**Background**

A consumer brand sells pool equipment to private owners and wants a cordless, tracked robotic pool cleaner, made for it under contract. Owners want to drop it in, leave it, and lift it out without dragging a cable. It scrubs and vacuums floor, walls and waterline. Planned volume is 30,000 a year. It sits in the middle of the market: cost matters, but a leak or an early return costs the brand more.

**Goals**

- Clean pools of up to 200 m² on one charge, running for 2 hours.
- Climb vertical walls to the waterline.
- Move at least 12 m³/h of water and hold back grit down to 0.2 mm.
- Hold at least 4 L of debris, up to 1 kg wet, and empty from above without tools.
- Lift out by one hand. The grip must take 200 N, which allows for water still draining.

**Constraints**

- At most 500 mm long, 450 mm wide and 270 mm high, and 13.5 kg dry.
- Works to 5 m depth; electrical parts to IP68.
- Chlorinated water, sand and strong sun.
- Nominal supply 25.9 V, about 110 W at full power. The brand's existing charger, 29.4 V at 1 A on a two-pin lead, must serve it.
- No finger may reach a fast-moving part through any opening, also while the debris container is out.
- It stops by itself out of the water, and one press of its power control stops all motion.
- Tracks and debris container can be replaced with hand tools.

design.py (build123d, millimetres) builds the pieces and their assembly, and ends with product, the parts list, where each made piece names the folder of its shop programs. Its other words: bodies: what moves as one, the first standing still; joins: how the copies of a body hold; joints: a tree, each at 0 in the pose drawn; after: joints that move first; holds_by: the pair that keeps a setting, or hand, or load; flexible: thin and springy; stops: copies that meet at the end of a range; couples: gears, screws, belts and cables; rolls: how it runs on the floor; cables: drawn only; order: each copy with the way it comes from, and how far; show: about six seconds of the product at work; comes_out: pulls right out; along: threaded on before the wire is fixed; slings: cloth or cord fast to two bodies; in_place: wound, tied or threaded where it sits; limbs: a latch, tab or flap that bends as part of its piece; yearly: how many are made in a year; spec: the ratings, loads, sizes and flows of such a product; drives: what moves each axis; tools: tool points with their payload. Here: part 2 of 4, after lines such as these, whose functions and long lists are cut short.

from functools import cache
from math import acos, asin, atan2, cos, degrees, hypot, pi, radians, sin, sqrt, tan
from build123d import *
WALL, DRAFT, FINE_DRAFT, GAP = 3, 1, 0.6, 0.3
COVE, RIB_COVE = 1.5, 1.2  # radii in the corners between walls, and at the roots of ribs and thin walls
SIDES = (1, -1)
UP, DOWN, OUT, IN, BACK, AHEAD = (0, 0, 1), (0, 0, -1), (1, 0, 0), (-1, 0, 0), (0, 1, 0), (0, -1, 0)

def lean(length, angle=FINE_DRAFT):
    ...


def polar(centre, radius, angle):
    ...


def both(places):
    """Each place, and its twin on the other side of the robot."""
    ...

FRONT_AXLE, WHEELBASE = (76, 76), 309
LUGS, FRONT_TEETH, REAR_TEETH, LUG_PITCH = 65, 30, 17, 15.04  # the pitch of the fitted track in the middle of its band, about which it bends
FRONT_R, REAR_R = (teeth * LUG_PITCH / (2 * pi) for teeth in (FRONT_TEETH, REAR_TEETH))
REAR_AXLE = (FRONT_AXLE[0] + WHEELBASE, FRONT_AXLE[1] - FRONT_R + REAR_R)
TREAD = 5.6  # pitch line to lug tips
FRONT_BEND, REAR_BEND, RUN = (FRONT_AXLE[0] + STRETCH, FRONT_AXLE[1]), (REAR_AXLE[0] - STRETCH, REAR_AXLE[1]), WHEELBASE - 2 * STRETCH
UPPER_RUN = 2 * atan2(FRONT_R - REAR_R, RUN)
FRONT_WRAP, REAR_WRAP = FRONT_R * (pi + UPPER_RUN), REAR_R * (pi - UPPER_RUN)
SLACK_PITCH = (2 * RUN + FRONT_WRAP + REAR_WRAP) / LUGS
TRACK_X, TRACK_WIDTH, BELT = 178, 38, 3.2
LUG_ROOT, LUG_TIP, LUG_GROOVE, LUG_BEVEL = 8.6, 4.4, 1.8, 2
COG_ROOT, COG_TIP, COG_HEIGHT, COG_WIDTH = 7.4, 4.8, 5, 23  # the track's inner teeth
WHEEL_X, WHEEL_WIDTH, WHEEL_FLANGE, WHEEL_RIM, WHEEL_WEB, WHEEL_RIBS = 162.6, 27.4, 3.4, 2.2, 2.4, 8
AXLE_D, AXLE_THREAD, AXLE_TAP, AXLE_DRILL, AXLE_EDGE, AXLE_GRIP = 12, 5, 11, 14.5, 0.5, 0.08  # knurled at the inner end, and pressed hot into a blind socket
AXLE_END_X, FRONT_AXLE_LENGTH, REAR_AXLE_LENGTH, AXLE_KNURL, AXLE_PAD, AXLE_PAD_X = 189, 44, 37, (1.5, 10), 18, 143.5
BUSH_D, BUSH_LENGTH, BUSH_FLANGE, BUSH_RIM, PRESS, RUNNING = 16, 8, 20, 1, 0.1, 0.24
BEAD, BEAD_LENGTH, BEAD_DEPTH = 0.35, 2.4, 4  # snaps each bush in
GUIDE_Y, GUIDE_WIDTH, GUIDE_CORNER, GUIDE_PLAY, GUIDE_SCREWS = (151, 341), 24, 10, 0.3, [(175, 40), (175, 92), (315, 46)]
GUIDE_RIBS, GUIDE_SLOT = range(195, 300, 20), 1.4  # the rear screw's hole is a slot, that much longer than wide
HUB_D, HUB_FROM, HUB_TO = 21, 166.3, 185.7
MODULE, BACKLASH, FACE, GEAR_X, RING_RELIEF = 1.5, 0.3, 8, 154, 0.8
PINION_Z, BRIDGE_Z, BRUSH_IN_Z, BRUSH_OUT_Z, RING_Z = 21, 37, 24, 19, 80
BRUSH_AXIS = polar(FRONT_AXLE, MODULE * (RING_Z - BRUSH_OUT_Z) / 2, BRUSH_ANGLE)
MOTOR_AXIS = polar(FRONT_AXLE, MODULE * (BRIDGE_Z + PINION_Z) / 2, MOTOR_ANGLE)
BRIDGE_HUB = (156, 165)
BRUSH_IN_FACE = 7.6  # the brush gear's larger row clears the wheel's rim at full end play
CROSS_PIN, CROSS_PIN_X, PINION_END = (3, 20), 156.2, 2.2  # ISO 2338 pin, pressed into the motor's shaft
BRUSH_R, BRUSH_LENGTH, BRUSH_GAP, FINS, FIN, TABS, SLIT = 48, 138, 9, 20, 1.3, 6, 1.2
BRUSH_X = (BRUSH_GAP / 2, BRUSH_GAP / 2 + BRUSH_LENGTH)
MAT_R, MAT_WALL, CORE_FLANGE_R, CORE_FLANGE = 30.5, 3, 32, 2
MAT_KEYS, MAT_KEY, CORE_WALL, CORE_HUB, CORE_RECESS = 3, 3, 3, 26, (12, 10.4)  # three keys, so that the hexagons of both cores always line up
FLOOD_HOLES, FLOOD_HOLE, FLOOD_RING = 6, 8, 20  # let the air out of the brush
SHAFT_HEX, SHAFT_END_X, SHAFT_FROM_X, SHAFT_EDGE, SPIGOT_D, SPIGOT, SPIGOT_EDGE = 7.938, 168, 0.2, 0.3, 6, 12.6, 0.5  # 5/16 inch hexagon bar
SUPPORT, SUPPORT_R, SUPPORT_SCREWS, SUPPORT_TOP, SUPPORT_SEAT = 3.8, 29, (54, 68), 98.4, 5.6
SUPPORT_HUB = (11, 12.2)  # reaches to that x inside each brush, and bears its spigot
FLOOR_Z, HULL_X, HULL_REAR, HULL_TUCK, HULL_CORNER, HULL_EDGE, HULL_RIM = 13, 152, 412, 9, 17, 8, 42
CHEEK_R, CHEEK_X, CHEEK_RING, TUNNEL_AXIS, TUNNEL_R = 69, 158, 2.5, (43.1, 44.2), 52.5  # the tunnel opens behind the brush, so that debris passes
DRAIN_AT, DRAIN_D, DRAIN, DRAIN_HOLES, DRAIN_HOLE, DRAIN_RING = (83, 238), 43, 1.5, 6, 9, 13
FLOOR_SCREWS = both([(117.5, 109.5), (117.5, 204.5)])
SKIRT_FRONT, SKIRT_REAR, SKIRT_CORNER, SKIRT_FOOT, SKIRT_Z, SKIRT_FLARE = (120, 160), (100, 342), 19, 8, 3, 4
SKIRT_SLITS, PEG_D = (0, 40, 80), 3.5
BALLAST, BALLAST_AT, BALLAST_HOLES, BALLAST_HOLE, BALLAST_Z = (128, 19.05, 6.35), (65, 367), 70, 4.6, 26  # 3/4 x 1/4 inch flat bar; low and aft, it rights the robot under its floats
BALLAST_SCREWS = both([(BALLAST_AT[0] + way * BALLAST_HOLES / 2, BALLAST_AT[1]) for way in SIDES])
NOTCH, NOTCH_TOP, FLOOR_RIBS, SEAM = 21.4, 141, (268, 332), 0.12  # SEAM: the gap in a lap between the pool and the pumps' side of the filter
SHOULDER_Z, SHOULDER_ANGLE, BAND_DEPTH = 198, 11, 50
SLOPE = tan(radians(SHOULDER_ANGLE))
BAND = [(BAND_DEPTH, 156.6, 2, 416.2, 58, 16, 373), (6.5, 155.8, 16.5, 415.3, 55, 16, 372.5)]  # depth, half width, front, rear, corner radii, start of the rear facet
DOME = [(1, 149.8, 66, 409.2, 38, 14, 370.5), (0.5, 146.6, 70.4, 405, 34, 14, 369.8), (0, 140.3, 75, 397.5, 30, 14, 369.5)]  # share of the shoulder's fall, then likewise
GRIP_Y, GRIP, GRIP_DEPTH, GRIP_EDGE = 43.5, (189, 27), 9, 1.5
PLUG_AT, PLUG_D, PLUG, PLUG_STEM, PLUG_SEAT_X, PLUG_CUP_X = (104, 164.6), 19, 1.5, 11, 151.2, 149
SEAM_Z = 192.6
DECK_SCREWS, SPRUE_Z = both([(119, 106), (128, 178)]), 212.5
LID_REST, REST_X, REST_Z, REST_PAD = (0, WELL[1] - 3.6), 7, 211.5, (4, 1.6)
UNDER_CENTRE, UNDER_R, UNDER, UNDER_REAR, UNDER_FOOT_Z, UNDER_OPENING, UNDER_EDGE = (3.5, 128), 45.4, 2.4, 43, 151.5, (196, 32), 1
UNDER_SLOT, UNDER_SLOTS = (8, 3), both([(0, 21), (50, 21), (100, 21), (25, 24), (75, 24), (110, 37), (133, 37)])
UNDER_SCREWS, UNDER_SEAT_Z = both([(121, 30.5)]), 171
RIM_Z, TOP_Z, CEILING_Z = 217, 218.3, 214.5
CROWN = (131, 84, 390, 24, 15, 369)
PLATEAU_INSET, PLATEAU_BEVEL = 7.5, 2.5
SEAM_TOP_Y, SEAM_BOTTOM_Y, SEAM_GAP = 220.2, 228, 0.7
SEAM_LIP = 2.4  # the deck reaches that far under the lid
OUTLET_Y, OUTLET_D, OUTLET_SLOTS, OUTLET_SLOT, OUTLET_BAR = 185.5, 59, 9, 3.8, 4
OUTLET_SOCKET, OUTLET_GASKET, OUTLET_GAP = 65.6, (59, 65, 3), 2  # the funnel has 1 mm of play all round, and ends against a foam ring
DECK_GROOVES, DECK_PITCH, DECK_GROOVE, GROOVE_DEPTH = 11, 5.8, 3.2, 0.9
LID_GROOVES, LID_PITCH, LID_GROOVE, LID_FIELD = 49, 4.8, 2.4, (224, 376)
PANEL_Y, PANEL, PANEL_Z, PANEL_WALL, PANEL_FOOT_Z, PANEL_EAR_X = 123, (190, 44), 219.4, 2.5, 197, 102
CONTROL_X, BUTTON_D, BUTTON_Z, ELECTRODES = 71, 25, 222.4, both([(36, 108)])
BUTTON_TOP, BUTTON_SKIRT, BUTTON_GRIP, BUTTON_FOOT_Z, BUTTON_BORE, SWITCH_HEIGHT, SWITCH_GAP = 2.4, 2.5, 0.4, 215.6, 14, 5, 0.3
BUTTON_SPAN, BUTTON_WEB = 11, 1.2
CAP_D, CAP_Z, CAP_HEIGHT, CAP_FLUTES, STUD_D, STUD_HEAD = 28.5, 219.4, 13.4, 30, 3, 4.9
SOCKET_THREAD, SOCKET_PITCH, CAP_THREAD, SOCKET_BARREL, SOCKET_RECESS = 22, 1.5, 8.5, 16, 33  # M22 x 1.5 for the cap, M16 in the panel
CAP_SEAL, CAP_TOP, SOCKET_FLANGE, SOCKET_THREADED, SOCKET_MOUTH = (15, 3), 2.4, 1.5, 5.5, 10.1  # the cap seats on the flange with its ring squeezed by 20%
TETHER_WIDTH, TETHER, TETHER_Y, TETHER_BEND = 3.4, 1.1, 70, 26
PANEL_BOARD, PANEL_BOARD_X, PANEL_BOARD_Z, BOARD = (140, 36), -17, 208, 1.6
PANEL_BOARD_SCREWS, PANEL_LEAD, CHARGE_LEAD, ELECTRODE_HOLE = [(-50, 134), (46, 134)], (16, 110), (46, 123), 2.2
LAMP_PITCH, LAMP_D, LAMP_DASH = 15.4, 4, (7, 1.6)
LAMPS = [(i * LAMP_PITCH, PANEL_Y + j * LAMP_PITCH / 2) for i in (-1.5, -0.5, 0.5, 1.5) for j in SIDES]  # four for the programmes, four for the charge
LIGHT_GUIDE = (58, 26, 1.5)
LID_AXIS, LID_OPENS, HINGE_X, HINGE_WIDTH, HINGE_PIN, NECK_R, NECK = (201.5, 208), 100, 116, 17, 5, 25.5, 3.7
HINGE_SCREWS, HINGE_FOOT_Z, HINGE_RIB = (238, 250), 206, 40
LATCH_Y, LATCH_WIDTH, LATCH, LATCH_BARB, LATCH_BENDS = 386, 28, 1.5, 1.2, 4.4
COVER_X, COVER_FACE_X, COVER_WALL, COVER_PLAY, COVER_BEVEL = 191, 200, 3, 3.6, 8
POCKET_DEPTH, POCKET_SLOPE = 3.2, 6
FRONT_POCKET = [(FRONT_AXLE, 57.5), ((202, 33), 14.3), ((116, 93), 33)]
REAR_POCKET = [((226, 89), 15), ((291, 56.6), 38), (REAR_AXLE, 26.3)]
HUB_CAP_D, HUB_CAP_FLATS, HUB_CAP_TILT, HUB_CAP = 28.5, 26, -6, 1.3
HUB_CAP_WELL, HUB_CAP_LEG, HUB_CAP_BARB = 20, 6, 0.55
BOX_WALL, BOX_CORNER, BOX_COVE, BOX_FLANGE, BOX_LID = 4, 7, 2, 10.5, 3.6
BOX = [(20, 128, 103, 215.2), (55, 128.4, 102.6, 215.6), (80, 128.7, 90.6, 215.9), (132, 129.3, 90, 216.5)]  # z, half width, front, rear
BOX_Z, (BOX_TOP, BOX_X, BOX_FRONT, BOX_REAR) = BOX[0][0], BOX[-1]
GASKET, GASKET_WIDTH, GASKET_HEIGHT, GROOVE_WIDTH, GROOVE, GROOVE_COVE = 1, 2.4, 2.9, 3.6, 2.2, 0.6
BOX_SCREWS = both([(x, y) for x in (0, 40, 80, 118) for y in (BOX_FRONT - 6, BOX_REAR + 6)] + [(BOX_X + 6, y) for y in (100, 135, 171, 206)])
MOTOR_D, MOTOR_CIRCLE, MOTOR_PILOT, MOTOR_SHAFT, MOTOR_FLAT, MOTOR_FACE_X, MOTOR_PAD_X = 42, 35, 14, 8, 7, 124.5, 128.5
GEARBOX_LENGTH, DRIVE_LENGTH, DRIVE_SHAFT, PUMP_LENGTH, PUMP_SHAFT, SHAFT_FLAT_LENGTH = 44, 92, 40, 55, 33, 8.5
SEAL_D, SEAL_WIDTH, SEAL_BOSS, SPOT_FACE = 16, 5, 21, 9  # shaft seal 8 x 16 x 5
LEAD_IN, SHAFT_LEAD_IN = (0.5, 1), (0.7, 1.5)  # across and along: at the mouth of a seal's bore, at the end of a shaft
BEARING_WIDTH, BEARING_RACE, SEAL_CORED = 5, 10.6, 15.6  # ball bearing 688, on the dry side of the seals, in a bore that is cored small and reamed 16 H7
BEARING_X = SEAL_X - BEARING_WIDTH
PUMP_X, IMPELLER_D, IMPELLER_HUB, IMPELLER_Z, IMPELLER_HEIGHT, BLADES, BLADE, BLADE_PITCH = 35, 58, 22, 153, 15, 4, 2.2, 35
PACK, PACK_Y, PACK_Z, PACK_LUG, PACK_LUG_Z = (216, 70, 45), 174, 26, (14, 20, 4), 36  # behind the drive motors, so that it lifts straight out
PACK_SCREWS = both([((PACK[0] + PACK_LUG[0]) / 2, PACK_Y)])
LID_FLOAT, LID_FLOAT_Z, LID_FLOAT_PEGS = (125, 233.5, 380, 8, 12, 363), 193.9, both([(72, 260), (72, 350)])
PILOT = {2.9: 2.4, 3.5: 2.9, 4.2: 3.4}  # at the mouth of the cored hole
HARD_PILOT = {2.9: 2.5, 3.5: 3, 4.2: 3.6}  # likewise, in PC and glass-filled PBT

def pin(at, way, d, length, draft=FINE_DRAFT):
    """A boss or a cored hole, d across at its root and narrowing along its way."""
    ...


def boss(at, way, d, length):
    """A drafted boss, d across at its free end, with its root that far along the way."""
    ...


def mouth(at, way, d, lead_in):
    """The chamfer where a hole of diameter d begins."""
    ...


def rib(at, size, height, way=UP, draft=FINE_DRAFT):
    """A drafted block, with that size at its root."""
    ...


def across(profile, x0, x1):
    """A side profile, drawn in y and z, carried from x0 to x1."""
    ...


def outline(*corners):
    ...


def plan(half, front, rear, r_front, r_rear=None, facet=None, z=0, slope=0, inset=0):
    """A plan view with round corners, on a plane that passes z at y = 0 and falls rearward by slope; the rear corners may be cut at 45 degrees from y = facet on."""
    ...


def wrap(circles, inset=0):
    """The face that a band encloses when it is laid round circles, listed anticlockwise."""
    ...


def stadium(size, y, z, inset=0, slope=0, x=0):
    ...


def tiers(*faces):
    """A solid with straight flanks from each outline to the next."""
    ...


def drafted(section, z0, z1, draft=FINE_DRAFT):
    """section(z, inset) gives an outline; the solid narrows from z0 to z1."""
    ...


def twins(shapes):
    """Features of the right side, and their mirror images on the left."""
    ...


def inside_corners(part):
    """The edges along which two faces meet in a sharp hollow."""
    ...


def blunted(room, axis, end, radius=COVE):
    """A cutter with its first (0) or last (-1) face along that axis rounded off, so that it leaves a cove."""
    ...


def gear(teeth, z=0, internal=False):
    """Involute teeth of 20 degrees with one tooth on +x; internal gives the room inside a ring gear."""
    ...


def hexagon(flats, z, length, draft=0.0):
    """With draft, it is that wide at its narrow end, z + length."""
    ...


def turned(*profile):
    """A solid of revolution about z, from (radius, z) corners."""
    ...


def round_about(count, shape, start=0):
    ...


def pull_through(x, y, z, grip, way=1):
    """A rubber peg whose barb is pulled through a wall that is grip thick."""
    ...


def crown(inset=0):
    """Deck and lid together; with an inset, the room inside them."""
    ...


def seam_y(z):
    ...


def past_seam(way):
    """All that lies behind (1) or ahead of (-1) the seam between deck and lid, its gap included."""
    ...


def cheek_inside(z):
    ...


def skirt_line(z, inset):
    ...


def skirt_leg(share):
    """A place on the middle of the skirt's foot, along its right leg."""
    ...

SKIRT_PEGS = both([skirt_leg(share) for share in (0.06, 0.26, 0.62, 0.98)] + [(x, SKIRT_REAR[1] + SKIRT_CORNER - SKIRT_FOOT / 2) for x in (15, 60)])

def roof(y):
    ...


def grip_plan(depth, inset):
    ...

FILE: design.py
def under_collar(inset):
    """The lower part of the handle's slot, which opens downward."""
    return tiers(stadium(UNDER_OPENING, GRIP_Y + 1.5, 147, inset), grip_plan(GRIP_DEPTH + GAP, inset))


@cache
def make_handle_underside():
    below = lambda r: pin((-200, *UNDER_CENTRE), OUT, 2 * r, 400, 0)
    with BuildPart() as under:
        add(below(UNDER_R + UNDER))
        add([under_collar(-UNDER)] + [boss((x, y, UNDER_SEAT_Z + 2), DOWN, 10.4, 14) for x, y in UNDER_SCREWS])
        add(below(UNDER_R), mode=Mode.SUBTRACT)
        add(tiers(*(plan(half - WALL - GAP, front + WALL + 0.6, 200, r_front - WALL, z=SHOULDER_Z - BAND_DEPTH, slope=SLOPE).moved(Pos(0, 0, rise)) for rise, (half, front, r_front) in
                    ((0, (BAND[0][1] - 1, BAND[0][2] + 0.4, BAND[0][4])), (BAND_DEPTH - BAND[1][0], (BAND[1][1] - 0.6, BAND[1][2] + 0.4, BAND[1][4]))))), mode=Mode.INTERSECT)
        add(across(outline((UNDER_REAR + 2, 100), (220, 100), (220, 200), (UNDER_REAR - 1, 200)), -200, 200), mode=Mode.SUBTRACT)
        fillet(inside_corners(under.part).sort_by(SortBy.LENGTH)[-1], RIB_COVE)
        add(under_collar(0), mode=Mode.SUBTRACT)
        fillet(under.edges().filter_by_position(Axis.Y, GRIP_Y - UNDER_OPENING[1] / 2, GRIP_Y).filter_by_position(Axis.X, -1, 1).sort_by(Axis.Z)[0], UNDER_EDGE)  # where the fingers grip
        split(bisect_by=Plane.XY.offset(UNDER_FOOT_Z))
        cuts = [Solid.extrude(stadium(UNDER_SLOT, y, 146, x=x), (0, 0, 32)) for x, y in UNDER_SLOTS]
        for x, y in UNDER_SCREWS:
            cuts += [boss((x, y, UNDER_SEAT_Z), DOWN, 6.2, 16), pin((x, y, UNDER_SEAT_Z), UP, 3.2, 3, 0)]
        add(cuts, mode=Mode.SUBTRACT)
    return under.part


def panel_plan(z, inset=0):
    return stadium(PANEL, PANEL_Y, z, inset)


def groove(at, length, width, turn=0):
    flank = GROOVE_DEPTH * 0.4
    return Pos(*at, TOP_Z + 0.5) * Rot(0, 0, turn) * Solid.make_loft([Wire.make_rect(length, width), Wire.make_rect(length - 2 * flank, width - 2 * flank, Plane.XY.offset(-GROOVE_DEPTH - 0.5))], True)


def outlet_slots():
    circle = boss((0, OUTLET_Y, CEILING_Z), UP, OUTLET_D, 6)
    return [rib((0, OUTLET_Y + (k - OUTLET_SLOTS // 2) * DECK_PITCH, CEILING_Z), (OUTLET_D + 2, OUTLET_SLOT), 6, draft=-FINE_DRAFT) & circle for k in range(OUTLET_SLOTS)]


def outlet_bars():
    """They deepen the grille's bars against a finger, and straighten the jet"""
    circle = pin((0, OUTLET_Y, CEILING_Z), DOWN, OUTLET_D - 5, OUTLET_BAR, DRAFT)
    return [rib((0, OUTLET_Y + (k - OUTLET_SLOTS / 2) * DECK_PITCH, CEILING_Z), (OUTLET_D, DECK_PITCH - OUTLET_SLOT), OUTLET_BAR, DOWN, 2) & circle for k in range(1, OUTLET_SLOTS)]


def hinge_ribs():
    """They hold the lid's pins down, and stiffen the edge against which its arms stop"""
    ceiling, first, last = CEILING_Z + 1, DECK_SCREWS[-1][1], seam_y(CEILING_Z) - SEAM_GAP
    depth, offset = ceiling - LID_AXIS[1] - HINGE_PIN / 2 - 0.1, HINGE_WIDTH / 2 + 1.9
    ribs = [rib((HINGE_X + way * offset, (first + last) / 2, ceiling), (2.4, last - first), depth, DOWN) for way in SIDES]
    gussets = [rib((HINGE_X + offset + 5, y, ceiling), (12.4, 2.4), 2 * depth, DOWN) & crown(WALL / 2) for y in (last - 1.2, last - 5.8)]
    return twins(ribs + gussets)


def seam_lip():
    """Laps the lid from inside, all along the seam but at the hinges."""
    strip = lambda front, rear: across(outline(*((seam_y(z) + y, z) for y, z in ((front, SEAM_Z), (rear, SEAM_Z), (rear, 230), (front, 230)))), -200, 200)
    lip = (crown(WALL + 0.2) & strip(-3, SEAM_LIP)) + (crown(WALL - 1) & strip(-3, -SEAM_GAP / 2))
    return lip - [crown(WALL + 2.2), *twins([rib((HINGE_X, SEAM_TOP_Y, SEAM_Z), (HINGE_WIDTH + 1.4, 30), RIM_Z - SEAM_Z, draft=0)])]


@cache
def make_outlet_gasket():
    inner, outer, thickness = OUTLET_GASKET
    with BuildPart() as ring:
        with BuildSketch():
            Circle(outer / 2)
            Circle(inner / 2, mode=Mode.SUBTRACT)
        extrude(amount=thickness)
    return ring.part


@cache
def make_deck():
    with BuildPart() as deck:
        add(crown())
        add([crown(WALL), past_seam(1)], mode=Mode.SUBTRACT)
        ceiling = CEILING_Z + 1
        add([pin((0, OUTLET_Y, ceiling), DOWN, OUTLET_SOCKET + 4.8, 7)] + seam_lip().solids() + [boss((x, y, SEAM_Z), UP, 6.8, ceiling - SEAM_Z) for x, y in DECK_SCREWS]
            + [boss((x, PANEL_Y, PANEL_FOOT_Z + WALL), UP, 6, ceiling - PANEL_FOOT_Z - WALL) for x, in both([(PANEL_EAR_X,)])]
            + hinge_ribs())
        width = 2 * (CROWN[0] - PLATEAU_INSET - PLATEAU_BEVEL) - 1
        add([groove((0, OUTLET_Y + (k - DECK_GROOVES // 2) * DECK_PITCH), width, DECK_GROOVE) for k in range(DECK_GROOVES)], mode=Mode.SUBTRACT)
        cuts = outlet_slots() + [drafted(lambda z, inset: panel_plan(z, inset - 0.4), CEILING_Z - 1, TOP_Z + 1)]
        cuts += [boss((0, OUTLET_Y, CEILING_Z), DOWN, OUTLET_SOCKET, 8), mouth((0, OUTLET_Y, ceiling - 7), UP, OUTLET_SOCKET, (1.4, 2))]
        cuts += [pin((x, y, SEAM_Z), UP, PILOT[3.5], CEILING_Z - SEAM_Z) for x, y in DECK_SCREWS]
        cuts += [pin((x, PANEL_Y, PANEL_FOOT_Z), UP, PILOT[2.9], CEILING_Z - PANEL_FOOT_Z) for x, in both([(PANEL_EAR_X,)])]
        cuts.append(rib((CONTROL_X, DOME[-1][2] + 2, SEAM_Z - 1), (TETHER_WIDTH + 0.6, 10), TETHER + 1.3, draft=3))  # the tether passes under the edge
        add(cuts, mode=Mode.SUBTRACT)
        add(outlet_bars())
    return deck.part


def latch_tongue():
    """A finger presses it forward off the shell's nose, until its tip meets the basket."""
    y, z = LATCH_Y, SEAM_Z - WALL - 0.1
    return across(outline((y - LATCH - 0.3, CEILING_Z + 1), (y - LATCH, z - 4.5), (y - LATCH + 0.5, z - 4.5), (y, z - 2.5), (y, CEILING_Z + 1)), -LATCH_WIDTH / 2, LATCH_WIDTH / 2)


def latch_recess():
    """Opens the lid's rear wall for that finger, which then lifts the lid by its rim"""
    return rib((0, LATCH_Y - LATCH - 0.5, CEILING_Z - 20), (LATCH_WIDTH + 2, 40), 20, BACK, -FINE_DRAFT)


def latch_window():
    return rib((0, LATCH_Y - 3, SEAM_Z - WALL / 2), (LATCH_WIDTH - 10, WALL + 0.2), 40, BACK, 0)


@cache
def make_lid():
    with BuildPart() as lid:
        add(crown())
        add([crown(WALL), past_seam(-1)], mode=Mode.SUBTRACT)
        ceiling, screws = CEILING_Z + 1, both([(HINGE_X, y) for y in HINGE_SCREWS])
        add(rib((0, LATCH_Y - LATCH + 9.7, ceiling), (LATCH_WIDTH + 6.6, 20), ceiling - SEAM_Z - GAP, DOWN) & crown(WALL / 2))  # cheeks of the recess
        add(latch_recess(), mode=Mode.SUBTRACT)
        add([latch_tongue()] + [boss((x, y, HINGE_FOOT_Z), UP, 6, ceiling - HINGE_FOOT_Z) for x, y in screws]
            + twins([rib((HINGE_X, HINGE_SCREWS[0] + HINGE_RIB / 2, ceiling), (2, HINGE_RIB), ceiling - HINGE_FOOT_Z - 1, DOWN)])
            + twins([rib((REST_X, LID_REST[1], ceiling), REST_PAD, ceiling - REST_Z - GAP, DOWN)]) + [pin((x, y, ceiling), DOWN, 3.6, 15) for x, y in LID_FLOAT_PEGS])
        middle, length = sum(LID_FIELD) / 2, LID_FIELD[1] - LID_FIELD[0]
        cuts = [groove(((k - LID_GROOVES // 2) * LID_PITCH, middle), length, LID_GROOVE, 90) for k in range(LID_GROOVES)]
        add(cuts + [latch_window()] + [pin((x, y, HINGE_FOOT_Z), UP, PILOT[2.9], CEILING_Z - HINGE_FOOT_Z) for x, y in screws], mode=Mode.SUBTRACT)
    return lid.part


@cache
def make_hinge_arm():
    """A gooseneck that swings the lid up round the deck's edge; its spoke stops against that edge."""
    edge = (seam_y(CEILING_Z) - SEAM_GAP / 2 - LID_AXIS[0], CEILING_Z - LID_AXIS[1])
    spoke = degrees(atan2(edge[1], edge[0]) - asin((NECK / 2 + 0.16) / hypot(*edge))) - LID_OPENS
    foot_z = HINGE_FOOT_Z - LID_AXIS[1]
    first, last = (y - LID_AXIS[0] for y in HINGE_SCREWS)
    half, thin = HINGE_WIDTH / 2, NECK / 2 - lean(HINGE_WIDTH / 2)
    with BuildPart() as arm:
        with BuildSketch(Plane.XY.rotated((spoke, 0, 0))), Locations((0, NECK_R)):
            Polygon((half, -thin), (half, thin), (0, NECK / 2), (-half, thin), (-half, -thin), (0, -NECK / 2), align=None)
        revolve(axis=Axis.X, revolution_arc=degrees(asin((foot_z - NECK / 2) / NECK_R)) - spoke)
        bar = lambda x, inset: Plane.YZ.offset(x) * wrap([((0, 0), NECK / 2), (polar((0, 0), NECK_R, spoke), NECK / 2 + 0.2)], inset)
        length = last + 5 - NECK_R + NECK / 2 - 0.5
        add(twins([drafted(bar, 0, half), pin((0, 0, 0), OUT, HINGE_PIN + 2, half), rib((0, last + 5 - length / 2, foot_z - NECK / 2), (length, NECK), half, OUT)]))
        add(twins([pin((HINGE_WIDTH / 2, 0, 0), OUT, HINGE_PIN - 0.1, 3.6, DRAFT)]))
        add([pin((0, y, foot_z + 1), DOWN, 3.2, NECK + 2, 0) for y in (first, last)] + twins([pin((HINGE_WIDTH / 2 + 3.6, 0, 0), IN, 2, HINGE_WIDTH / 2 + 3.6)]), mode=Mode.SUBTRACT)
    return arm.part


def lamp_windows(play):
    """A round window for each programme, and a ring of dashes for the charge."""
    z = PANEL_Z - PANEL_WALL
    dash = Solid.extrude(stadium(LAMP_DASH, 0, z, -play), (0, 0, PANEL_WALL))
    return ([pin((x, y, z), UP, LAMP_D + 2 * play, PANEL_WALL, 0) for x, y in LAMPS[:4]]
            + [Pos(x, y) * Rot(0, 0, degrees(atan2(y - PANEL_Y, x - LAMP_PITCH)) + 90) * dash for x, y in LAMPS[4:]])

@cache
def make_light_guide():
    """Its pegs fill the panel's windows flush; clear glue seals them."""
    with BuildPart() as guide:
        with BuildSketch(Plane((0, PANEL_Y, PANEL_Z - PANEL_WALL))):
            RectangleRounded(*LIGHT_GUIDE[:2], 3)
        extrude(amount=-LIGHT_GUIDE[2])
        add(lamp_windows(0))
    return guide.part


def button_groove():
    """It squeezes the key's skirt by 16%, and the water's pressure squeezes it more."""
    inner, outer = BUTTON_D / 2 - BUTTON_SKIRT + BUTTON_GRIP, BUTTON_D / 2
    return Pos(-CONTROL_X, PANEL_Y) * turned((inner, BUTTON_FOOT_Z - 0.4), (outer, BUTTON_FOOT_Z - 0.4), (outer + 0.08, BUTTON_Z), (inner - 0.08, BUTTON_Z))


def button_bore():
    """Narrows under the key, so that deep water can't press it."""
    r, span, lip_z = BUTTON_BORE / 2, BUTTON_SPAN / 2, BUTTON_Z - BUTTON_TOP - 1.6
    return Pos(-CONTROL_X, PANEL_Y) * turned((0, PANEL_BOARD_Z), (r + 0.1, PANEL_BOARD_Z), (r - 0.02, lip_z - 1.5), (span, lip_z), (span - 0.05, BUTTON_Z), (0, BUTTON_Z))


@cache
def make_panel():
    under = PANEL_Z - PANEL_WALL
    with BuildPart() as panel:
        add(tiers(panel_plan(PANEL_FOOT_Z, -0.3), panel_plan(PANEL_Z - 0.8), panel_plan(PANEL_Z, 1)))
        ledge = drafted(lambda z, inset: panel_plan(z, inset - 1.3), PANEL_FOOT_Z, CEILING_Z - SEAM)  # shuts the gap round the panel from below
        add([ledge, Solid.extrude(stadium((2 * PANEL_EAR_X + 10, 10), PANEL_Y, PANEL_FOOT_Z), (0, 0, WALL))])
        add(blunted(drafted(lambda z, inset: panel_plan(z, PANEL_WALL - 0.3 + inset), PANEL_FOOT_Z, under), Axis.Z, -1, RIB_COVE), mode=Mode.SUBTRACT)
        board_top = PANEL_BOARD_Z + BOARD
        add([boss((x, y, board_top), UP, 5.6, under + 1 - board_top) for x, y in PANEL_BOARD_SCREWS + ELECTRODES] + [pin((CONTROL_X, PANEL_Y, under + 0.5), DOWN, SOCKET_RECESS + 3, 2, 20)])
        # a collar carries the key, and reaches down to the board as a dam round the switch
        r, floor, collar_z = BUTTON_D / 2, BUTTON_FOOT_Z - 2.2, BUTTON_Z - BUTTON_TOP
        add(Pos(-CONTROL_X, PANEL_Y) * turned((0, board_top), (BUTTON_BORE / 2 + 1.8, board_top), (BUTTON_BORE / 2 + 1.9, floor), (r + 1.8, floor), (r + 1.9, under + 1), (r - 1, under + 1), (r - 1, collar_z), (0, collar_z)))
        cuts = [pin((x, y, board_top), UP, HARD_PILOT[2.9], under - board_top) for x, y in PANEL_BOARD_SCREWS] + [pin((x, y, board_top), UP, 2.1, 12, 0) for x, y in ELECTRODES]
        cuts += [pin((x, PANEL_Y, PANEL_FOOT_Z), UP, 3.2, WALL, 0) for x, in both([(PANEL_EAR_X,)])]
        cuts += [button_groove(), button_bore(), pin((CONTROL_X, PANEL_Y, under - 2), UP, SOCKET_BARREL + 0.2, 5, 0), pin((CONTROL_X, PANEL_Y, PANEL_Z), DOWN, SOCKET_RECESS, 1.5, 10)]
        add(cuts + lamp_windows(0.1), mode=Mode.SUBTRACT)
    return panel.part


@cache
def make_power_button():
    """A silicone key, pressed over the panel's collar; its stem stands over the switch. z = 0 is the board's face."""
    r, stem = BUTTON_D / 2, SWITCH_HEIGHT + SWITCH_GAP
    top, foot = (z - PANEL_BOARD_Z - BOARD for z in (BUTTON_Z, BUTTON_FOOT_Z))
    with BuildPart() as button:
        add(turned((0, stem), (2.2, stem), (2.6, top - BUTTON_WEB), (BUTTON_SPAN / 2 - 0.2, top - BUTTON_WEB), (BUTTON_SPAN / 2, top - BUTTON_TOP), (r - BUTTON_SKIRT, top - BUTTON_TOP),
                   (r - BUTTON_SKIRT, foot + 0.6), (r - BUTTON_SKIRT + 0.6, foot), (r, foot), (r, top), (0, top)))
        fillet(button.faces().sort_by(Axis.Z)[-1].edges(), 2)
        add(turned((6.2, top + 1), (6.6, top - 0.4), (7.6, top - 0.4), (8, top + 1)), mode=Mode.SUBTRACT)
    return button.part


def cap_moulding():
    with BuildPart() as cap:
        add(pin((0, 0, 0), UP, CAP_D, CAP_HEIGHT))
        chamfer(cap.faces().sort_by(Axis.Z)[-1].edges(), 1)
        add(round_about(CAP_FLUTES, Pos(CAP_D / 2 + 0.15, 0, CAP_HEIGHT) * pin((0, 0, 0), DOWN, 2, CAP_HEIGHT, 0.55).rotate(Axis.Y, -0.6)), mode=Mode.SUBTRACT)
        neck = CAP_HEIGHT + TETHER + 0.2
        add(turned((0, CAP_HEIGHT), (STUD_D / 2, CAP_HEIGHT), (STUD_D / 2, neck), (STUD_HEAD / 2, neck), (STUD_HEAD / 2, neck + 0.7), (STUD_D / 2, neck + 1.6), (0, neck + 1.6)))
        add(boss((0, 0, CAP_HEIGHT - CAP_TOP), DOWN, SOCKET_THREAD - SOCKET_PITCH - 0.1, CAP_HEIGHT - CAP_TOP), mode=Mode.SUBTRACT)
    return cap.part


@cache
def make_charging_cap():
    with BuildPart() as cap:
        add(cap_moulding())
        add(pin((0, 0, 0), UP, SOCKET_THREAD, CAP_THREAD, 0), mode=Mode.SUBTRACT)
    return cap.part


@cache
def make_tether():
    z, foot_z = CAP_Z + CAP_HEIGHT + TETHER / 2, SEAM_Z + TETHER / 2
    inside = DOME[-1][2] + WALL + 1.2
    with BuildPart() as tether:
        with BuildSketch(Plane.YZ):
            with BuildLine(mode=Mode.PRIVATE) as path:
                top = Line((PANEL_Y - 3, z), (TETHER_Y + TETHER_BEND, z))
                bend = JernArc(top @ 1, top % 1, TETHER_BEND, 90)
                fall = Line(bend @ 1, (TETHER_Y, foot_z + 4))
                hook = JernArc(fall @ 1, fall % 1, 4, 90)
                Line(hook @ 1, (inside + 1, foot_z))
            add(Face(path.wire().offset_2d(TETHER / 2, kind=Kind.INTERSECTION)))
        extrude(amount=TETHER_WIDTH / 2, both=True)
        add([pin((0, PANEL_Y, z - TETHER / 2), UP, STUD_D + 5, TETHER, 0), rib((0, inside + 1.5, SEAM_Z), (TETHER_WIDTH + 7, 3), 2.4, draft=0)])
        add(pin((0, PANEL_Y, z - 2), UP, STUD_D + 0.1, 4, 0), mode=Mode.SUBTRACT)
    return tether.part


@cache
def make_side_plug():
    """A soft bung; the ring on its stem is squeezed in the screw's well."""
    r = PLUG_STEM / 2
    with BuildPart() as plug:
        add(turned((0, 0), (r - 1.9, 0), (r - 1.8, -3.4), (r - 0.4, -3.4), (r + 0.35, -2.4), (r + 0.35, -1.4), (r + 0.1, -0.9), (r + 0.1, 0), (PLUG_D / 2, 0), (PLUG_D / 2, PLUG - 0.4), (PLUG_D / 2 - 0.4, PLUG), (0, PLUG)))
    return plug.part


# Running gear; each piece lies about its own z, which points outward

def loop(grow, z=0, centres=(FRONT_AXLE, REAR_AXLE)):
    """The line of the track, that far outside its pitch line."""
    return Pos(0, 0, z) * wrap(list(zip(centres, (FRONT_R, REAR_R))), -grow)


def lug_places():
    """Each lug's place on the pitch line, with y pointing out of the loop."""
    places = []
    for k in range(LUGS):
        s = k * SLACK_PITCH
        if s < RUN:
            centre, r, angle, along = FRONT_BEND, FRONT_R, -pi / 2, s
        elif s < RUN + REAR_WRAP:
            centre, r, angle, along = REAR_BEND, REAR_R, (s - RUN) / REAR_R - pi / 2, 0
        elif s < 2 * RUN + REAR_WRAP:
            centre, r, angle, along = REAR_BEND, REAR_R, pi / 2 - UPPER_RUN, s - RUN - REAR_WRAP
        else:
            centre, r, angle, along = FRONT_BEND, FRONT_R, (s - 2 * RUN - REAR_WRAP) / FRONT_R + pi / 2 - UPPER_RUN, 0
        places.append(Pos(*polar(centre, r, degrees(angle))) * Rot(0, 0, degrees(angle) - 90) * Pos(-along, 0))
    return places


@cache
def make_track():
    half = TRACK_WIDTH / 2
    with BuildPart() as lug:
        with BuildSketch():
            right = [(LUG_ROOT / 2, BELT / 2 - 0.6), (LUG_TIP / 2, TREAD), (LUG_GROOVE / 2, TREAD)]
            Polygon(*right, (0, TREAD - 1), *((-x, y) for x, y in right[::-1]), align=None)
        extrude(amount=half - 0.4, both=True)
        add(across(outline(*((y, way * z) for way, rows in ((1, 1), (-1, -1)) for y, z in [(0, half), (BELT / 2 + 1, half), (TREAD + 0.5, half - LUG_BEVEL - 0.5)][::rows])), -10, 10), mode=Mode.INTERSECT)
    cog = Solid.extrude(outline(*((x, y, -COG_WIDTH / 2) for x, y in ((COG_ROOT / 2, 0.3 - BELT / 2), (-COG_ROOT / 2, 0.3 - BELT / 2), (-COG_TIP / 2, -BELT / 2 - COG_HEIGHT), (COG_TIP / 2, -BELT / 2 - COG_HEIGHT)))), (0, 0, COG_WIDTH))
    with BuildPart() as track:
        with BuildSketch():
            add(loop(BELT / 2, centres=(FRONT_BEND, REAR_BEND)))
            add(loop(-BELT / 2, centres=(FRONT_BEND, REAR_BEND)), mode=Mode.SUBTRACT)
        extrude(amount=half, both=True)
        add([place * part for place in lug_places() for part in (lug.part, cog)])
    return track.part


def guide_line(z, inset):
    r, reach = GUIDE_CORNER, FRONT_R - BELT / 2 - COG_HEIGHT - GUIDE_PLAY - GUIDE_CORNER
    front, rear = GUIDE_Y[0] + r, GUIDE_Y[1] - r
    upper = lambda y: FRONT_AXLE[1] + (reach - (y - FRONT_BEND[0]) * sin(UPPER_RUN)) / cos(UPPER_RUN)
    return Pos(0, 0, z) * wrap([(centre, r) for centre in ((front, FRONT_AXLE[1] - reach), (rear, FRONT_AXLE[1] - reach), (rear, upper(rear)), (front, upper(front)))], inset)


def guide_seats(d, z0, z1, draft=0):
    """Round at the two front screws, and drawn out lengthwise at the rear one."""
    *front, (y, z) = GUIDE_SCREWS
    slot = drafted(lambda level, inset: stadium((d + GUIDE_SLOT, d), z, level, inset, x=y), z0, z1, draft)
    return [pin((*at, z0), (0, 0, z1 - z0), d, abs(z1 - z0), draft) for at in front] + [slot]


@cache
def make_track_guide():
    """Backs both runs of the track between the wheels; the same from either face."""
    half = GUIDE_WIDTH / 2
    with BuildPart() as guide:
        add([drafted(guide_line, 0, way * half) for way in SIDES])
        add([drafted(lambda z, inset: guide_line(z, WALL - 0.4 + inset), way * half, way * WALL / 2) for way in SIDES], mode=Mode.SUBTRACT)
        for way in SIDES:
            add([rib((y, FRONT_AXLE[1], 0), (2, 2 * FRONT_R), half - 3, (0, 0, way)) & drafted(lambda z, inset: guide_line(z, 1 + inset), 0, way * half) for y in GUIDE_RIBS])
        fillet([edge for edge in inside_corners(guide.part) if abs(edge.center().Z) < half - 4], RIB_COVE)
        for way in SIDES:
            add(guide_seats(13, 0, way * WALL, FINE_DRAFT))
            add(guide_seats(9, way * WALL / 2, way * 2 * WALL), mode=Mode.SUBTRACT)
        add(guide_seats(4.5, -WALL, WALL), mode=Mode.SUBTRACT)
    return guide.part


def bead(r, depth):
    """The corners of a bush's ring, and of its groove: radius and depth."""
    return [(r + rise, depth + share * BEAD_LENGTH) for rise, share in ((0, 0), (BEAD, 0.2), (BEAD, 0.5), (0, 1))]


def wheel_bore(pitch_r):
    """The radius inside a wheel's rim."""
    return pitch_r - BELT / 2 - COG_HEIGHT - GAP - WHEEL_RIM


def wheel(pitch_r, teeth, web_z, ring=0):
    """A sprocket for the track, z = 0 at its inner face; the flange there and the side cover keep the track on. ring: the teeth of its internal gear."""
    r, inner = pitch_r - BELT / 2, wheel_bore(pitch_r)
    floor, hub, rib_top = inner + WHEEL_RIM, (HUB_FROM - WHEEL_X, HUB_TO - WHEEL_X), HUB_TO - WHEEL_X - 4
    fall, seat = lean(WHEEL_WIDTH - WHEEL_FLANGE, 0.7), bead(BUSH_D / 2, BEAD_DEPTH) + [(BUSH_D / 2, BUSH_LENGTH - 0.6)]
    gap = lambda z, more: outline((r + 1, COG_ROOT / 2 + 1.1 + more, z), (floor - more, COG_TIP / 2 + 0.6 + more, z), (floor - more, -COG_TIP / 2 - 0.6 - more, z), (r + 1, -COG_ROOT / 2 - 1.1 - more, z))
    with BuildPart() as sprocket:
        add(turned((BUSH_D / 2, hub[0]), (HUB_D / 2, hub[0]), (HUB_D / 2 + 0.1, web_z), (inner - 0.6, web_z), (inner - 0.5, 0), (r, 0), (r, WHEEL_FLANGE - 0.5), (r - fall, WHEEL_WIDTH), (inner - fall, WHEEL_WIDTH),
                   (inner - 2 * fall, web_z + WHEEL_WEB), (HUB_D / 2 + 0.15, web_z + WHEEL_WEB), (HUB_D / 2, hub[1]),
                   (BUSH_D / 2, hub[1]), *((x, hub[1] - z) for x, z in seat), (BUSH_D / 2 - 0.5, sum(hub) / 2), *((x, hub[0] + z) for x, z in seat[::-1])))
        if ring:
            with BuildSketch(Plane.XY.offset(RING_RELIEF)):
                Circle(inner + 0.5)
                add(gear(ring, internal=True), mode=Mode.SUBTRACT)
            extrude(amount=web_z - RING_RELIEF)
        add(round_about(WHEEL_RIBS, rib(((HUB_D / 2 + inner) / 2, 0, web_z + 1), (inner - HUB_D / 2 + 1.6, 2), rib_top - web_z - 1)))
        coves = inside_corners(sprocket.part).filter_by_position(Axis.Z, web_z - GAP, rib_top - 1)
        fillet([edge for edge in coves if edge.center().Z > web_z + 1 or edge.length > pi * HUB_D], RIB_COVE)  # all but the ring gear's teeth
        pocket = tiers(gap(WHEEL_FLANGE, 0), gap(WHEEL_WIDTH + 0.1, fall))
        add(round_about(teeth, pocket.fillet(RIB_COVE, pocket.edges().group_by(Axis.X)[1])), mode=Mode.SUBTRACT)
        add(round_about(teeth, pin((floor + 0.4, 0, WHEEL_WIDTH), DOWN, 3.4, WHEEL_WIDTH - WHEEL_FLANGE, 0.6), 180 / teeth), mode=Mode.SUBTRACT)  # each tooth is cored
    return sprocket.part


@cache
def make_front_wheel():
    return wheel(FRONT_R, FRONT_TEETH, FACE, RING_Z)


@cache
def make_rear_wheel():
    return wheel(REAR_R, REAR_TEETH, FACE)


def bush(length, bead_depth):
    r, bore = (BUSH_D + PRESS) / 2, (AXLE_D + RUNNING) / 2
    with BuildPart() as sleeve:
        add(turned((bore + 0.2, -length), (r - 0.4, -length), *((x, -z) for x, z in bead(r, bead_depth)[::-1]), (r, 0), (BUSH_FLANGE / 2, 0), (BUSH_FLANGE / 2, BUSH_RIM),
                   (bore + 0.4, BUSH_RIM), (bore, BUSH_RIM - 0.4), (bore + lean(BUSH_LENGTH, 0.5), 1 - BUSH_LENGTH)))
    return sleeve.part


@cache
def make_wheel_bush():
    return bush(BUSH_LENGTH, BEAD_DEPTH)


@cache
def make_brush_bush():
    """Reaches through the cheek, where its ring snaps out, and takes the brush's end thrust."""
    seat = CHEEK_X - BUSH_RIM
    return bush(seat - BRUSH_X[1] - CORE_FLANGE - GAP, seat - cheek_inside(BRUSH_AXIS[1] + BUSH_D / 2))


@cache
def make_axle(length):
    with BuildPart() as axle:
        Cylinder(AXLE_D / 2, length, align=(Align.CENTER, Align.CENTER, Align.MIN))
        chamfer(axle.edges().filter_by(GeomType.CIRCLE), AXLE_EDGE)
        add([pin((0, 0, length), DOWN, AXLE_THREAD, AXLE_TAP, 0), pin((0, 0, length), DOWN, AXLE_THREAD - 0.8, AXLE_DRILL, 0)], mode=Mode.SUBTRACT)
    return axle.part


def dish(outer, inner, z0, z1):
    """The cored ring between a gear's rim and its hub, open at z0."""
    fall = lean(abs(z1 - z0), DRAFT)
    return turned((inner, z0), (outer, z0), (outer - fall, z1), (inner + fall, z1))


@cache
def make_pinion():
    """The cross pin lies in a slot of its spoke, and presses the acetal with 7 MPa at the rated torque."""
    end, rim, (d, length) = MOTOR_FACE_X + DRIVE_SHAFT - GEAR_X, MODULE * PINION_Z / 2 - 4.4, CROSS_PIN
    with BuildPart() as pinion:
        extrude(gear(PINION_Z), FACE, UP)
        add(pin((0, 0, FACE), UP, 13.4, end + PINION_END - FACE))
        add(dish(rim, 6.7, 0, FACE - 2.6) - rib((0, 0, FACE), (2 * rim + 4, d + 4.4), FACE, DOWN), mode=Mode.SUBTRACT)
        slot = rib((0, 0, 0), (length + 0.6, d + 0.06), CROSS_PIN_X - GEAR_X + d / 2 + 0.2, draft=0)
        add([slot, boss((0, 0, end), DOWN, MOTOR_SHAFT + 0.02, end), mouth((0, 0, 0), UP, MOTOR_SHAFT, (0.4, 0.4)), pin((0, 0, end), UP, 4.3, PINION_END, 0)], mode=Mode.SUBTRACT)
    return pinion.part


@cache
def make_cross_pin():
    d, length = CROSS_PIN
    with BuildPart() as dowel:
        Cylinder(d / 2, length, align=(Align.CENTER, Align.CENTER, Align.MIN))
        chamfer(dowel.edges().filter_by(GeomType.CIRCLE), 0.3)
    return dowel.part


@cache
def make_bridge_gear():
    low, high = (x - GEAR_X for x in BRIDGE_HUB)
    with BuildPart() as bridge:
        extrude(gear(BRIDGE_Z), FACE, UP)
        add(pin((0, 0, 0), UP, MODULE * BRIDGE_Z - 9.4, FACE - WALL, DRAFT), mode=Mode.SUBTRACT)
        add([pin((0, 0, FACE - 1), UP, 17.6, high - FACE + 1), pin((0, 0, FACE - 1), DOWN, 17.6, FACE - 1 - low)])
        fillet(inside_corners(bridge.part).filter_by(GeomType.CIRCLE), RIB_COVE)
        add(pin((0, 0, 0), UP, AXLE_D + RUNNING, high, 0), mode=Mode.SUBTRACT)
    return bridge.part


@cache
def make_brush_gear():
    """Two rows of teeth on a journal that runs in the cheek's bush; a hexagon socket turns the brush shaft."""
    web, journal = CHEEK_X + GAP - GEAR_X, CHEEK_X - BUSH_RIM - BUSH_LENGTH - GEAR_X
    with BuildPart() as twin:
        extrude(gear(BRUSH_IN_Z), BRUSH_IN_FACE, UP)
        add(pin((0, 0, BRUSH_IN_FACE), UP, MODULE * (BRUSH_OUT_Z + 2) + 2 * GAP, FACE - BRUSH_IN_FACE))
        extrude(gear(BRUSH_OUT_Z, FACE), FACE, UP)
        add([blunted(pin((0, 0, 0), UP, MODULE * BRUSH_IN_Z - 9, web, DRAFT), Axis.Z, -1, RIB_COVE), blunted(dish(MODULE * BRUSH_OUT_Z / 2 - 4.2, 6.4, 2 * FACE, FACE - 0.6), Axis.Z, 0, RIB_COVE)], mode=Mode.SUBTRACT)
        add(turned((0, journal), (AXLE_D / 2 - 0.4, journal), (AXLE_D / 2, journal + 1.5), (AXLE_D / 2, web), (0, web)))
        add(hexagon(SHAFT_HEX + 0.04, journal, SHAFT_END_X + 0.2 - GEAR_X - journal, 0.55), mode=Mode.SUBTRACT)
    return twin.part


@cache
def make_brush_shaft():
    length = SHAFT_END_X - SHAFT_FROM_X
    with BuildPart() as shaft:
        add(hexagon(SHAFT_HEX, 0, length))
        r, land = SPIGOT_D / 2, SHAFT_HEX / 2 - SHAFT_EDGE
        add(turned((0, 0), (r - SPIGOT_EDGE, 0), (r, SPIGOT_EDGE), (r, SPIGOT), (land, SPIGOT), (land + 1.5, SPIGOT + 1.5), (land + 1.5, length - 1.5), (land, length), (0, length)), mode=Mode.INTERSECT)
    return shaft.part


@cache
def make_brush_core():
    """Half the length of a brush; one is pushed into each end of the mat. z = 0 is the flange's outer face; the recess there takes the centre support's hub."""
    r, length = MAT_R - MAT_WALL + 0.4, CORE_FLANGE + BRUSH_LENGTH / 2 - 0.2
    fall, recess, depth = lean(length), CORE_RECESS[0] / 2, CORE_RECESS[1]
    with BuildPart() as core:
        add(turned((0, depth), (recess, depth), (recess + 0.12, 0), (CORE_FLANGE_R, 0), (CORE_FLANGE_R, CORE_FLANGE), (r, CORE_FLANGE), (r - fall, length), (r - CORE_WALL, length), (r - CORE_WALL - fall, CORE_FLANGE + 0.4),
                   (recess + 2.4, CORE_FLANGE + 0.4), (recess + 2.2, depth + 1), (7, depth + 2.5), (6.8, CORE_HUB), (0, CORE_HUB)))
        add(round_about(MAT_KEYS, rib(((r - 1.5 + 6.4) / 2, 0, 1), (r - 1.5 - 6.4, 1.6), CORE_HUB - 4), 180 / MAT_KEYS))
        socket = [hexagon(SHAFT_HEX + 0.04, CORE_HUB, depth - CORE_HUB, 0.55), mouth((0, 0, CORE_HUB), DOWN, SHAFT_HEX, (1.2, 1.2)), mouth((0, 0, depth), UP, SHAFT_HEX, (1, 1))]
        floods = round_about(FLOOD_HOLES, pin((FLOOD_RING, 0, 0), UP, FLOOD_HOLE, CORE_FLANGE + 0.4, 0), 180 / FLOOD_HOLES)
        add(socket + floods + round_about(MAT_KEYS, rib((r, 0, length + 0.1), (12, MAT_KEY + 1.5), length - 8, DOWN)), mode=Mode.SUBTRACT)
    return core.part


@cache
def make_brush_mat():
    """A sleeve of soft rubber, with one fin on +x."""
    tab = (BRUSH_LENGTH - (TABS - 1) * SLIT) / TABS
    tabs = [Solid.extrude(outline(*((r, way * t / 2, k * (tab + SLIT)) for r, t, way in ((MAT_R - 1, FIN + 0.3, -1), (BRUSH_R, FIN - 0.3, -1), (BRUSH_R, FIN - 0.3, 1), (MAT_R - 1, FIN + 0.3, 1)))), (0, 0, tab)) for k in range(TABS)]
    with BuildPart() as mat:
        with BuildSketch():
            Circle(MAT_R)
            Circle(MAT_R - MAT_WALL, mode=Mode.SUBTRACT)
        extrude(amount=BRUSH_LENGTH)
        add([fin for one in tabs for fin in round_about(FINS, one)] + round_about(MAT_KEYS, rib((MAT_R - MAT_WALL - 0.5, 0, 8), (3, MAT_KEY), BRUSH_LENGTH - 16, draft=0)))
    return mat.part


@cache
def make_centre_support():
    with BuildPart() as support:
        with BuildSketch(Plane.YZ):
            add(wrap([(BRUSH_AXIS, SUPPORT_R), ((SUPPORT_SCREWS[1] + 4, SUPPORT_TOP), 5), ((TUNNEL_AXIS[0] + 7, SUPPORT_TOP), 5)]))
            with Locations(TUNNEL_AXIS):
                Circle(TUNNEL_R - 0.2, mode=Mode.INTERSECT)
        extrude(amount=SUPPORT / 2, both=True)
        (d, reach), bore = SUPPORT_HUB, SPIGOT_D + RUNNING / 2
        add(twins([pin((0, *BRUSH_AXIS), OUT, d, reach)]))
        add(twins([pin((0, *BRUSH_AXIS), OUT, bore, reach, -0.55), mouth((reach, *BRUSH_AXIS), IN, bore, (0.6, 0.6))]), mode=Mode.SUBTRACT)
        for y in SUPPORT_SCREWS:
            add(pin((0, y, roof(y) + SUPPORT_SEAT - WALL), DOWN, 7, 14, 0))
            add(pin((0, y, roof(y) + SUPPORT_SEAT - WALL), DOWN, PILOT[3.5], 12), mode=Mode.SUBTRACT)
    return support.part


def cover_body(inset):
    depth = COVER_FACE_X - COVER_X
    with BuildPart() as body:
        add(tiers(loop(-COVER_PLAY - inset, -inset), loop(-COVER_PLAY - inset - 0.15, depth / 2 - inset * 0.4)))
        loft([loop(-COVER_PLAY - inset * flare - step, z - inset * sink) for step, z, flare, sink in ((0.15, depth / 2, 1, 0.4), (2.8, depth - 1.7, 0.7, 0.75), (COVER_BEVEL, depth, 0.2, 1))])
    return body.part


def cover_pockets(sink):
    top = COVER_FACE_X - COVER_X - sink
    return [tiers(*(Pos(0, 0, z) * wrap(circles, inset - sink * 0.55) for z, inset in ((top + 0.5, 0), (top, 0.01), (top - 0.35, 2.1), (top + 0.5 - POCKET_DEPTH, POCKET_SLOPE - 2.5), (top - POCKET_DEPTH, POCKET_SLOPE)))) for circles in (FRONT_POCKET, REAR_POCKET)]


def hub_cap_face(z, grow=0):
    with BuildSketch(Plane.XY.offset(z)) as face:
        Circle(HUB_CAP_D / 2 + grow)
        Rectangle(2 * HUB_CAP_D, HUB_CAP_FLATS + 4 * grow, mode=Mode.INTERSECT)
    return face.sketch.face()


HUB_CAP_X = COVER_FACE_X - POCKET_DEPTH - 1


def hub_cap_legs(width, *profile):
    """Two opposite sectors of a ring."""
    return turned(*profile) & Solid.make_box(2 * HUB_CAP_D, width, 40, Plane((-HUB_CAP_D, -width / 2, -20)))


@cache
def make_right_cover():
    seat, end, well = HUB_CAP_X - COVER_X, AXLE_END_X - COVER_X, HUB_CAP_WELL / 2
    slots = hub_cap_legs(HUB_CAP_LEG + 0.8, (well - 2, end - 1), (well, end - 1), (well, end + 3), (well - 2, end + 3))
    with BuildPart() as cover:
        add(cover_body(0))
        add(cover_body(COVER_WALL), mode=Mode.SUBTRACT)
        add([pocket & cover_body(COVER_WALL / 2) for pocket in cover_pockets(COVER_WALL)])
        add(cover_pockets(0), mode=Mode.SUBTRACT)
        for axle in (FRONT_AXLE, REAR_AXLE):
            add(Pos(*axle) * turned((0, end - 2), (well - 2.1, end - 2), (well - 2, end), (well + 2, end), (well + 2.2, seat - 2.5), (HUB_CAP_D / 2 + 1, seat - 2.4), (HUB_CAP_D / 2 + 2, seat - 1), (0, seat - 1)))
            add([Pos(*axle) * Rot(0, 0, HUB_CAP_TILT) * cut for cut in (Solid.extrude(hub_cap_face(seat, 0.2), (0, 0, 3)), slots)]
                + [pin((*axle, end + 2.5), UP, HUB_CAP_WELL, 8, 0), pin((*axle, end), UP, 5.3, 3, 0), pin((*axle, end), DOWN, AXLE_D + 0.1, 3, 0)], mode=Mode.SUBTRACT)
    return cover.part


@cache
def make_left_cover():
    with BuildPart() as cover:
        add(mirror(make_right_cover(), Plane.YZ, mode=Mode.PRIVATE))
    return cover.part


@cache
def make_hub_cap():
    """Two legs snap behind the floor of the cover's well; their ramps let go when a blade lifts a flat."""
    r, catch = HUB_CAP_WELL / 2 - 0.05, AXLE_END_X - HUB_CAP_X
    with BuildPart() as cap:
        extrude(hub_cap_face(0), HUB_CAP)
        add(hub_cap_legs(HUB_CAP_LEG, (r - 1.2, 0.5), (r - 1.1, catch - 1.8), (r - 0.15, catch - 1.8), (r + HUB_CAP_BARB, catch - 0.85), (r + HUB_CAP_BARB, catch - 0.6), (r, catch), (r, 0.5)))
    return cap.part


# Underside

@cache
def make_skirt():
    foot_z = FLOOR_Z - 2
    with BuildPart() as skirt:
        add(tiers(skirt_line(SKIRT_Z, -SKIRT_FLARE), skirt_line(foot_z, 0), skirt_line(FLOOR_Z, 0.1)))
        add(tiers(skirt_line(SKIRT_Z - 0.1, 1.4 - SKIRT_FLARE), skirt_line(foot_z, 2.2)), mode=Mode.SUBTRACT)
        add([Solid.extrude(skirt_line(foot_z - 1, SKIRT_FOOT), (0, 0, 4)), rib((0, SKIRT_FRONT[1] - 37, 0), (400, 80), 20, draft=2)], mode=Mode.SUBTRACT)
        slit = rib((0, 0, 0), (1.4, 24), foot_z - 0.5, draft=0)
        slits = [Pos(x, SKIRT_REAR[1] + SKIRT_CORNER) * slit for x, in both([(x,) for x in SKIRT_SLITS])]
        slits += twins([Pos(*skirt_leg(share)) * Rot(0, 0, 96) * slit for share in (0.24, 0.46, 0.68, 0.9)] + [Pos(*polar(SKIRT_REAR, SKIRT_CORNER, 45)) * Rot(0, 0, -45) * slit])
        add(slits, mode=Mode.SUBTRACT)
        add([pull_through(x, y, FLOOR_Z, WALL) for x, y in SKIRT_PEGS])
    return skirt.part


@cache
def make_drain_flap():
    with BuildPart() as flap:
        add(turned((0, -DRAIN), (DRAIN_D / 2, -DRAIN), (DRAIN_D / 2, 0), (0, 0)))
        add(pull_through(0, 0, 0, WALL))
    return flap.part


@cache
def make_ballast():
    with BuildPart() as bar:
        Box(*BALLAST, align=(Align.CENTER, Align.CENTER, Align.MIN))
        add([pin((way * BALLAST_HOLES / 2, BALLAST_SCREWS[0][1] - BALLAST_AT[1], 0), UP, BALLAST_HOLE, BALLAST[2], 0) for way in SIDES], mode=Mode.SUBTRACT)
    return bar.part


# Sealed box

def box_plan(z, inset=0):
    return plan(BOX_X, BOX_FRONT, BOX_REAR, BOX_CORNER, z=z, inset=inset)


def box_body(inset):
    return tiers(*(plan(half, front, rear, BOX_CORNER, z=z + inset * (k == 0), inset=inset) for k, (z, half, front, rear) in enumerate(BOX)))

def box_ring(z, height, width):
    """A band along the box's rim, inside the screws."""
    return Solid.extrude((box_plan(z, GASKET - width / 2) - box_plan(z, GASKET + width / 2)).face(), (0, 0, height))


def motor_screws(centre):
    return [polar(centre, MOTOR_CIRCLE / 2, 45 + 90 * k) for k in range(4)]


@cache
def box_moulding():
    floor, flange_z = BOX_Z + BOX_WALL - 1, BOX_TOP - BOX_WALL
    with BuildPart() as box:
        add([box_body(0), drafted(lambda z, inset: box_plan(z, inset - BOX_FLANGE), BOX_TOP, flange_z, DRAFT)])
        add([rib((x, BOX_REAR, flange_z + 1), (3, 12), 90, DOWN) for x, in both([(22,), (66,), (108,)])])
        fillet([edge for edge in inside_corners(box.part) if edge.length > 4], BOX_COVE)
        fillet(box.faces().sort_by(Axis.Z)[0].edges(), 2 * BOX_COVE)
        add([pin((x, y, flange_z + 1), DOWN, 7, 9) for x, y in BOX_SCREWS])
        # a boss on each end carries the shaft's bearing and its two seals, and lies in the hull's notch
        add(twins([boss((HULL_X, *MOTOR_AXIS), IN, SEAL_BOSS, HULL_X - BOX_X + 2)]))
        add(blunted(box_body(BOX_WALL), Axis.Z, 0, BOX_COVE), mode=Mode.SUBTRACT)
        # narrow ribs without draft hold each motor square to its shaft's bore
        inner = twins([rib((MOTOR_FACE_X + 1, MOTOR_AXIS[0] + way * y, MOTOR_AXIS[1] + 14), (2, 1.2), 43, DOWN, 0) for y in (8.6, 16) for way in SIDES])
        inner += [pin((x, y, floor), UP, 8.6, 36 - floor) for x, y in FLOOR_SCREWS] + [pin((x, y, floor), UP, 7.6, PACK_LUG_Z - floor) for x, y in PACK_SCREWS]
        inner += [rib((x, PACK_Y, floor), (2.4, PACK[1] - 4), PACK_Z - floor) for x, in both([(20,), (55,), (85,)])]
        inner += twins([rib((x, PACK_Y - PACK[1] / 2 - GAP - 4, floor), (2.4, 8), 16) for x in (55, 85)])  # these take the pack's weight in a knock
        add(inner)
        sideways = [boss((MOTOR_FACE_X - 1, *MOTOR_AXIS), OUT, MOTOR_PILOT + 0.1, BEARING_X - MOTOR_FACE_X + 2), pin((BEARING_X, *MOTOR_AXIS), OUT, SEAL_CORED, HULL_X - BEARING_X, 0), mouth((HULL_X, *MOTOR_AXIS), IN, SEAL_D, LEAD_IN)]
        sideways += [pin((x, *at), OUT, d, 8, 0) for at in motor_screws(MOTOR_AXIS) for x, d in ((MOTOR_FACE_X - 1, 4.3), (MOTOR_PAD_X, SPOT_FACE))]
        holes = [pin((x, y, BOX_TOP), DOWN, HARD_PILOT[3.5], 13) for x, y in BOX_SCREWS] + [pin((x, y, BOX_Z), UP, HARD_PILOT[4.2], 13.4) for x, y in FLOOR_SCREWS]
        holes += [pin((x, y, PACK_LUG_Z), DOWN, HARD_PILOT[3.5], 11) for x, y in PACK_SCREWS]
        add(twins(sideways) + holes + [blunted(box_ring(BOX_TOP - GROOVE, GROOVE, GROOVE_WIDTH), Axis.Z, 0, GROOVE_COVE)], mode=Mode.SUBTRACT)
    return box.part


@cache
def make_motor_box():
    with BuildPart() as box:
        add(box_moulding())
        add(twins([pin((BEARING_X, *MOTOR_AXIS), OUT, SEAL_D, HULL_X - BEARING_X, 0)]), mode=Mode.SUBTRACT)
    return box.part


@cache
def make_box_gasket():
    with BuildPart() as gasket:
        add(box_ring(0, GASKET_HEIGHT, GASKET_WIDTH))
        fillet([edge for face in gasket.faces().filter_by(Axis.Z) for edge in face.edges()], 0.8)
    return gasket.part


PUMPS = both([(PUMP_X, OUTLET_Y)])
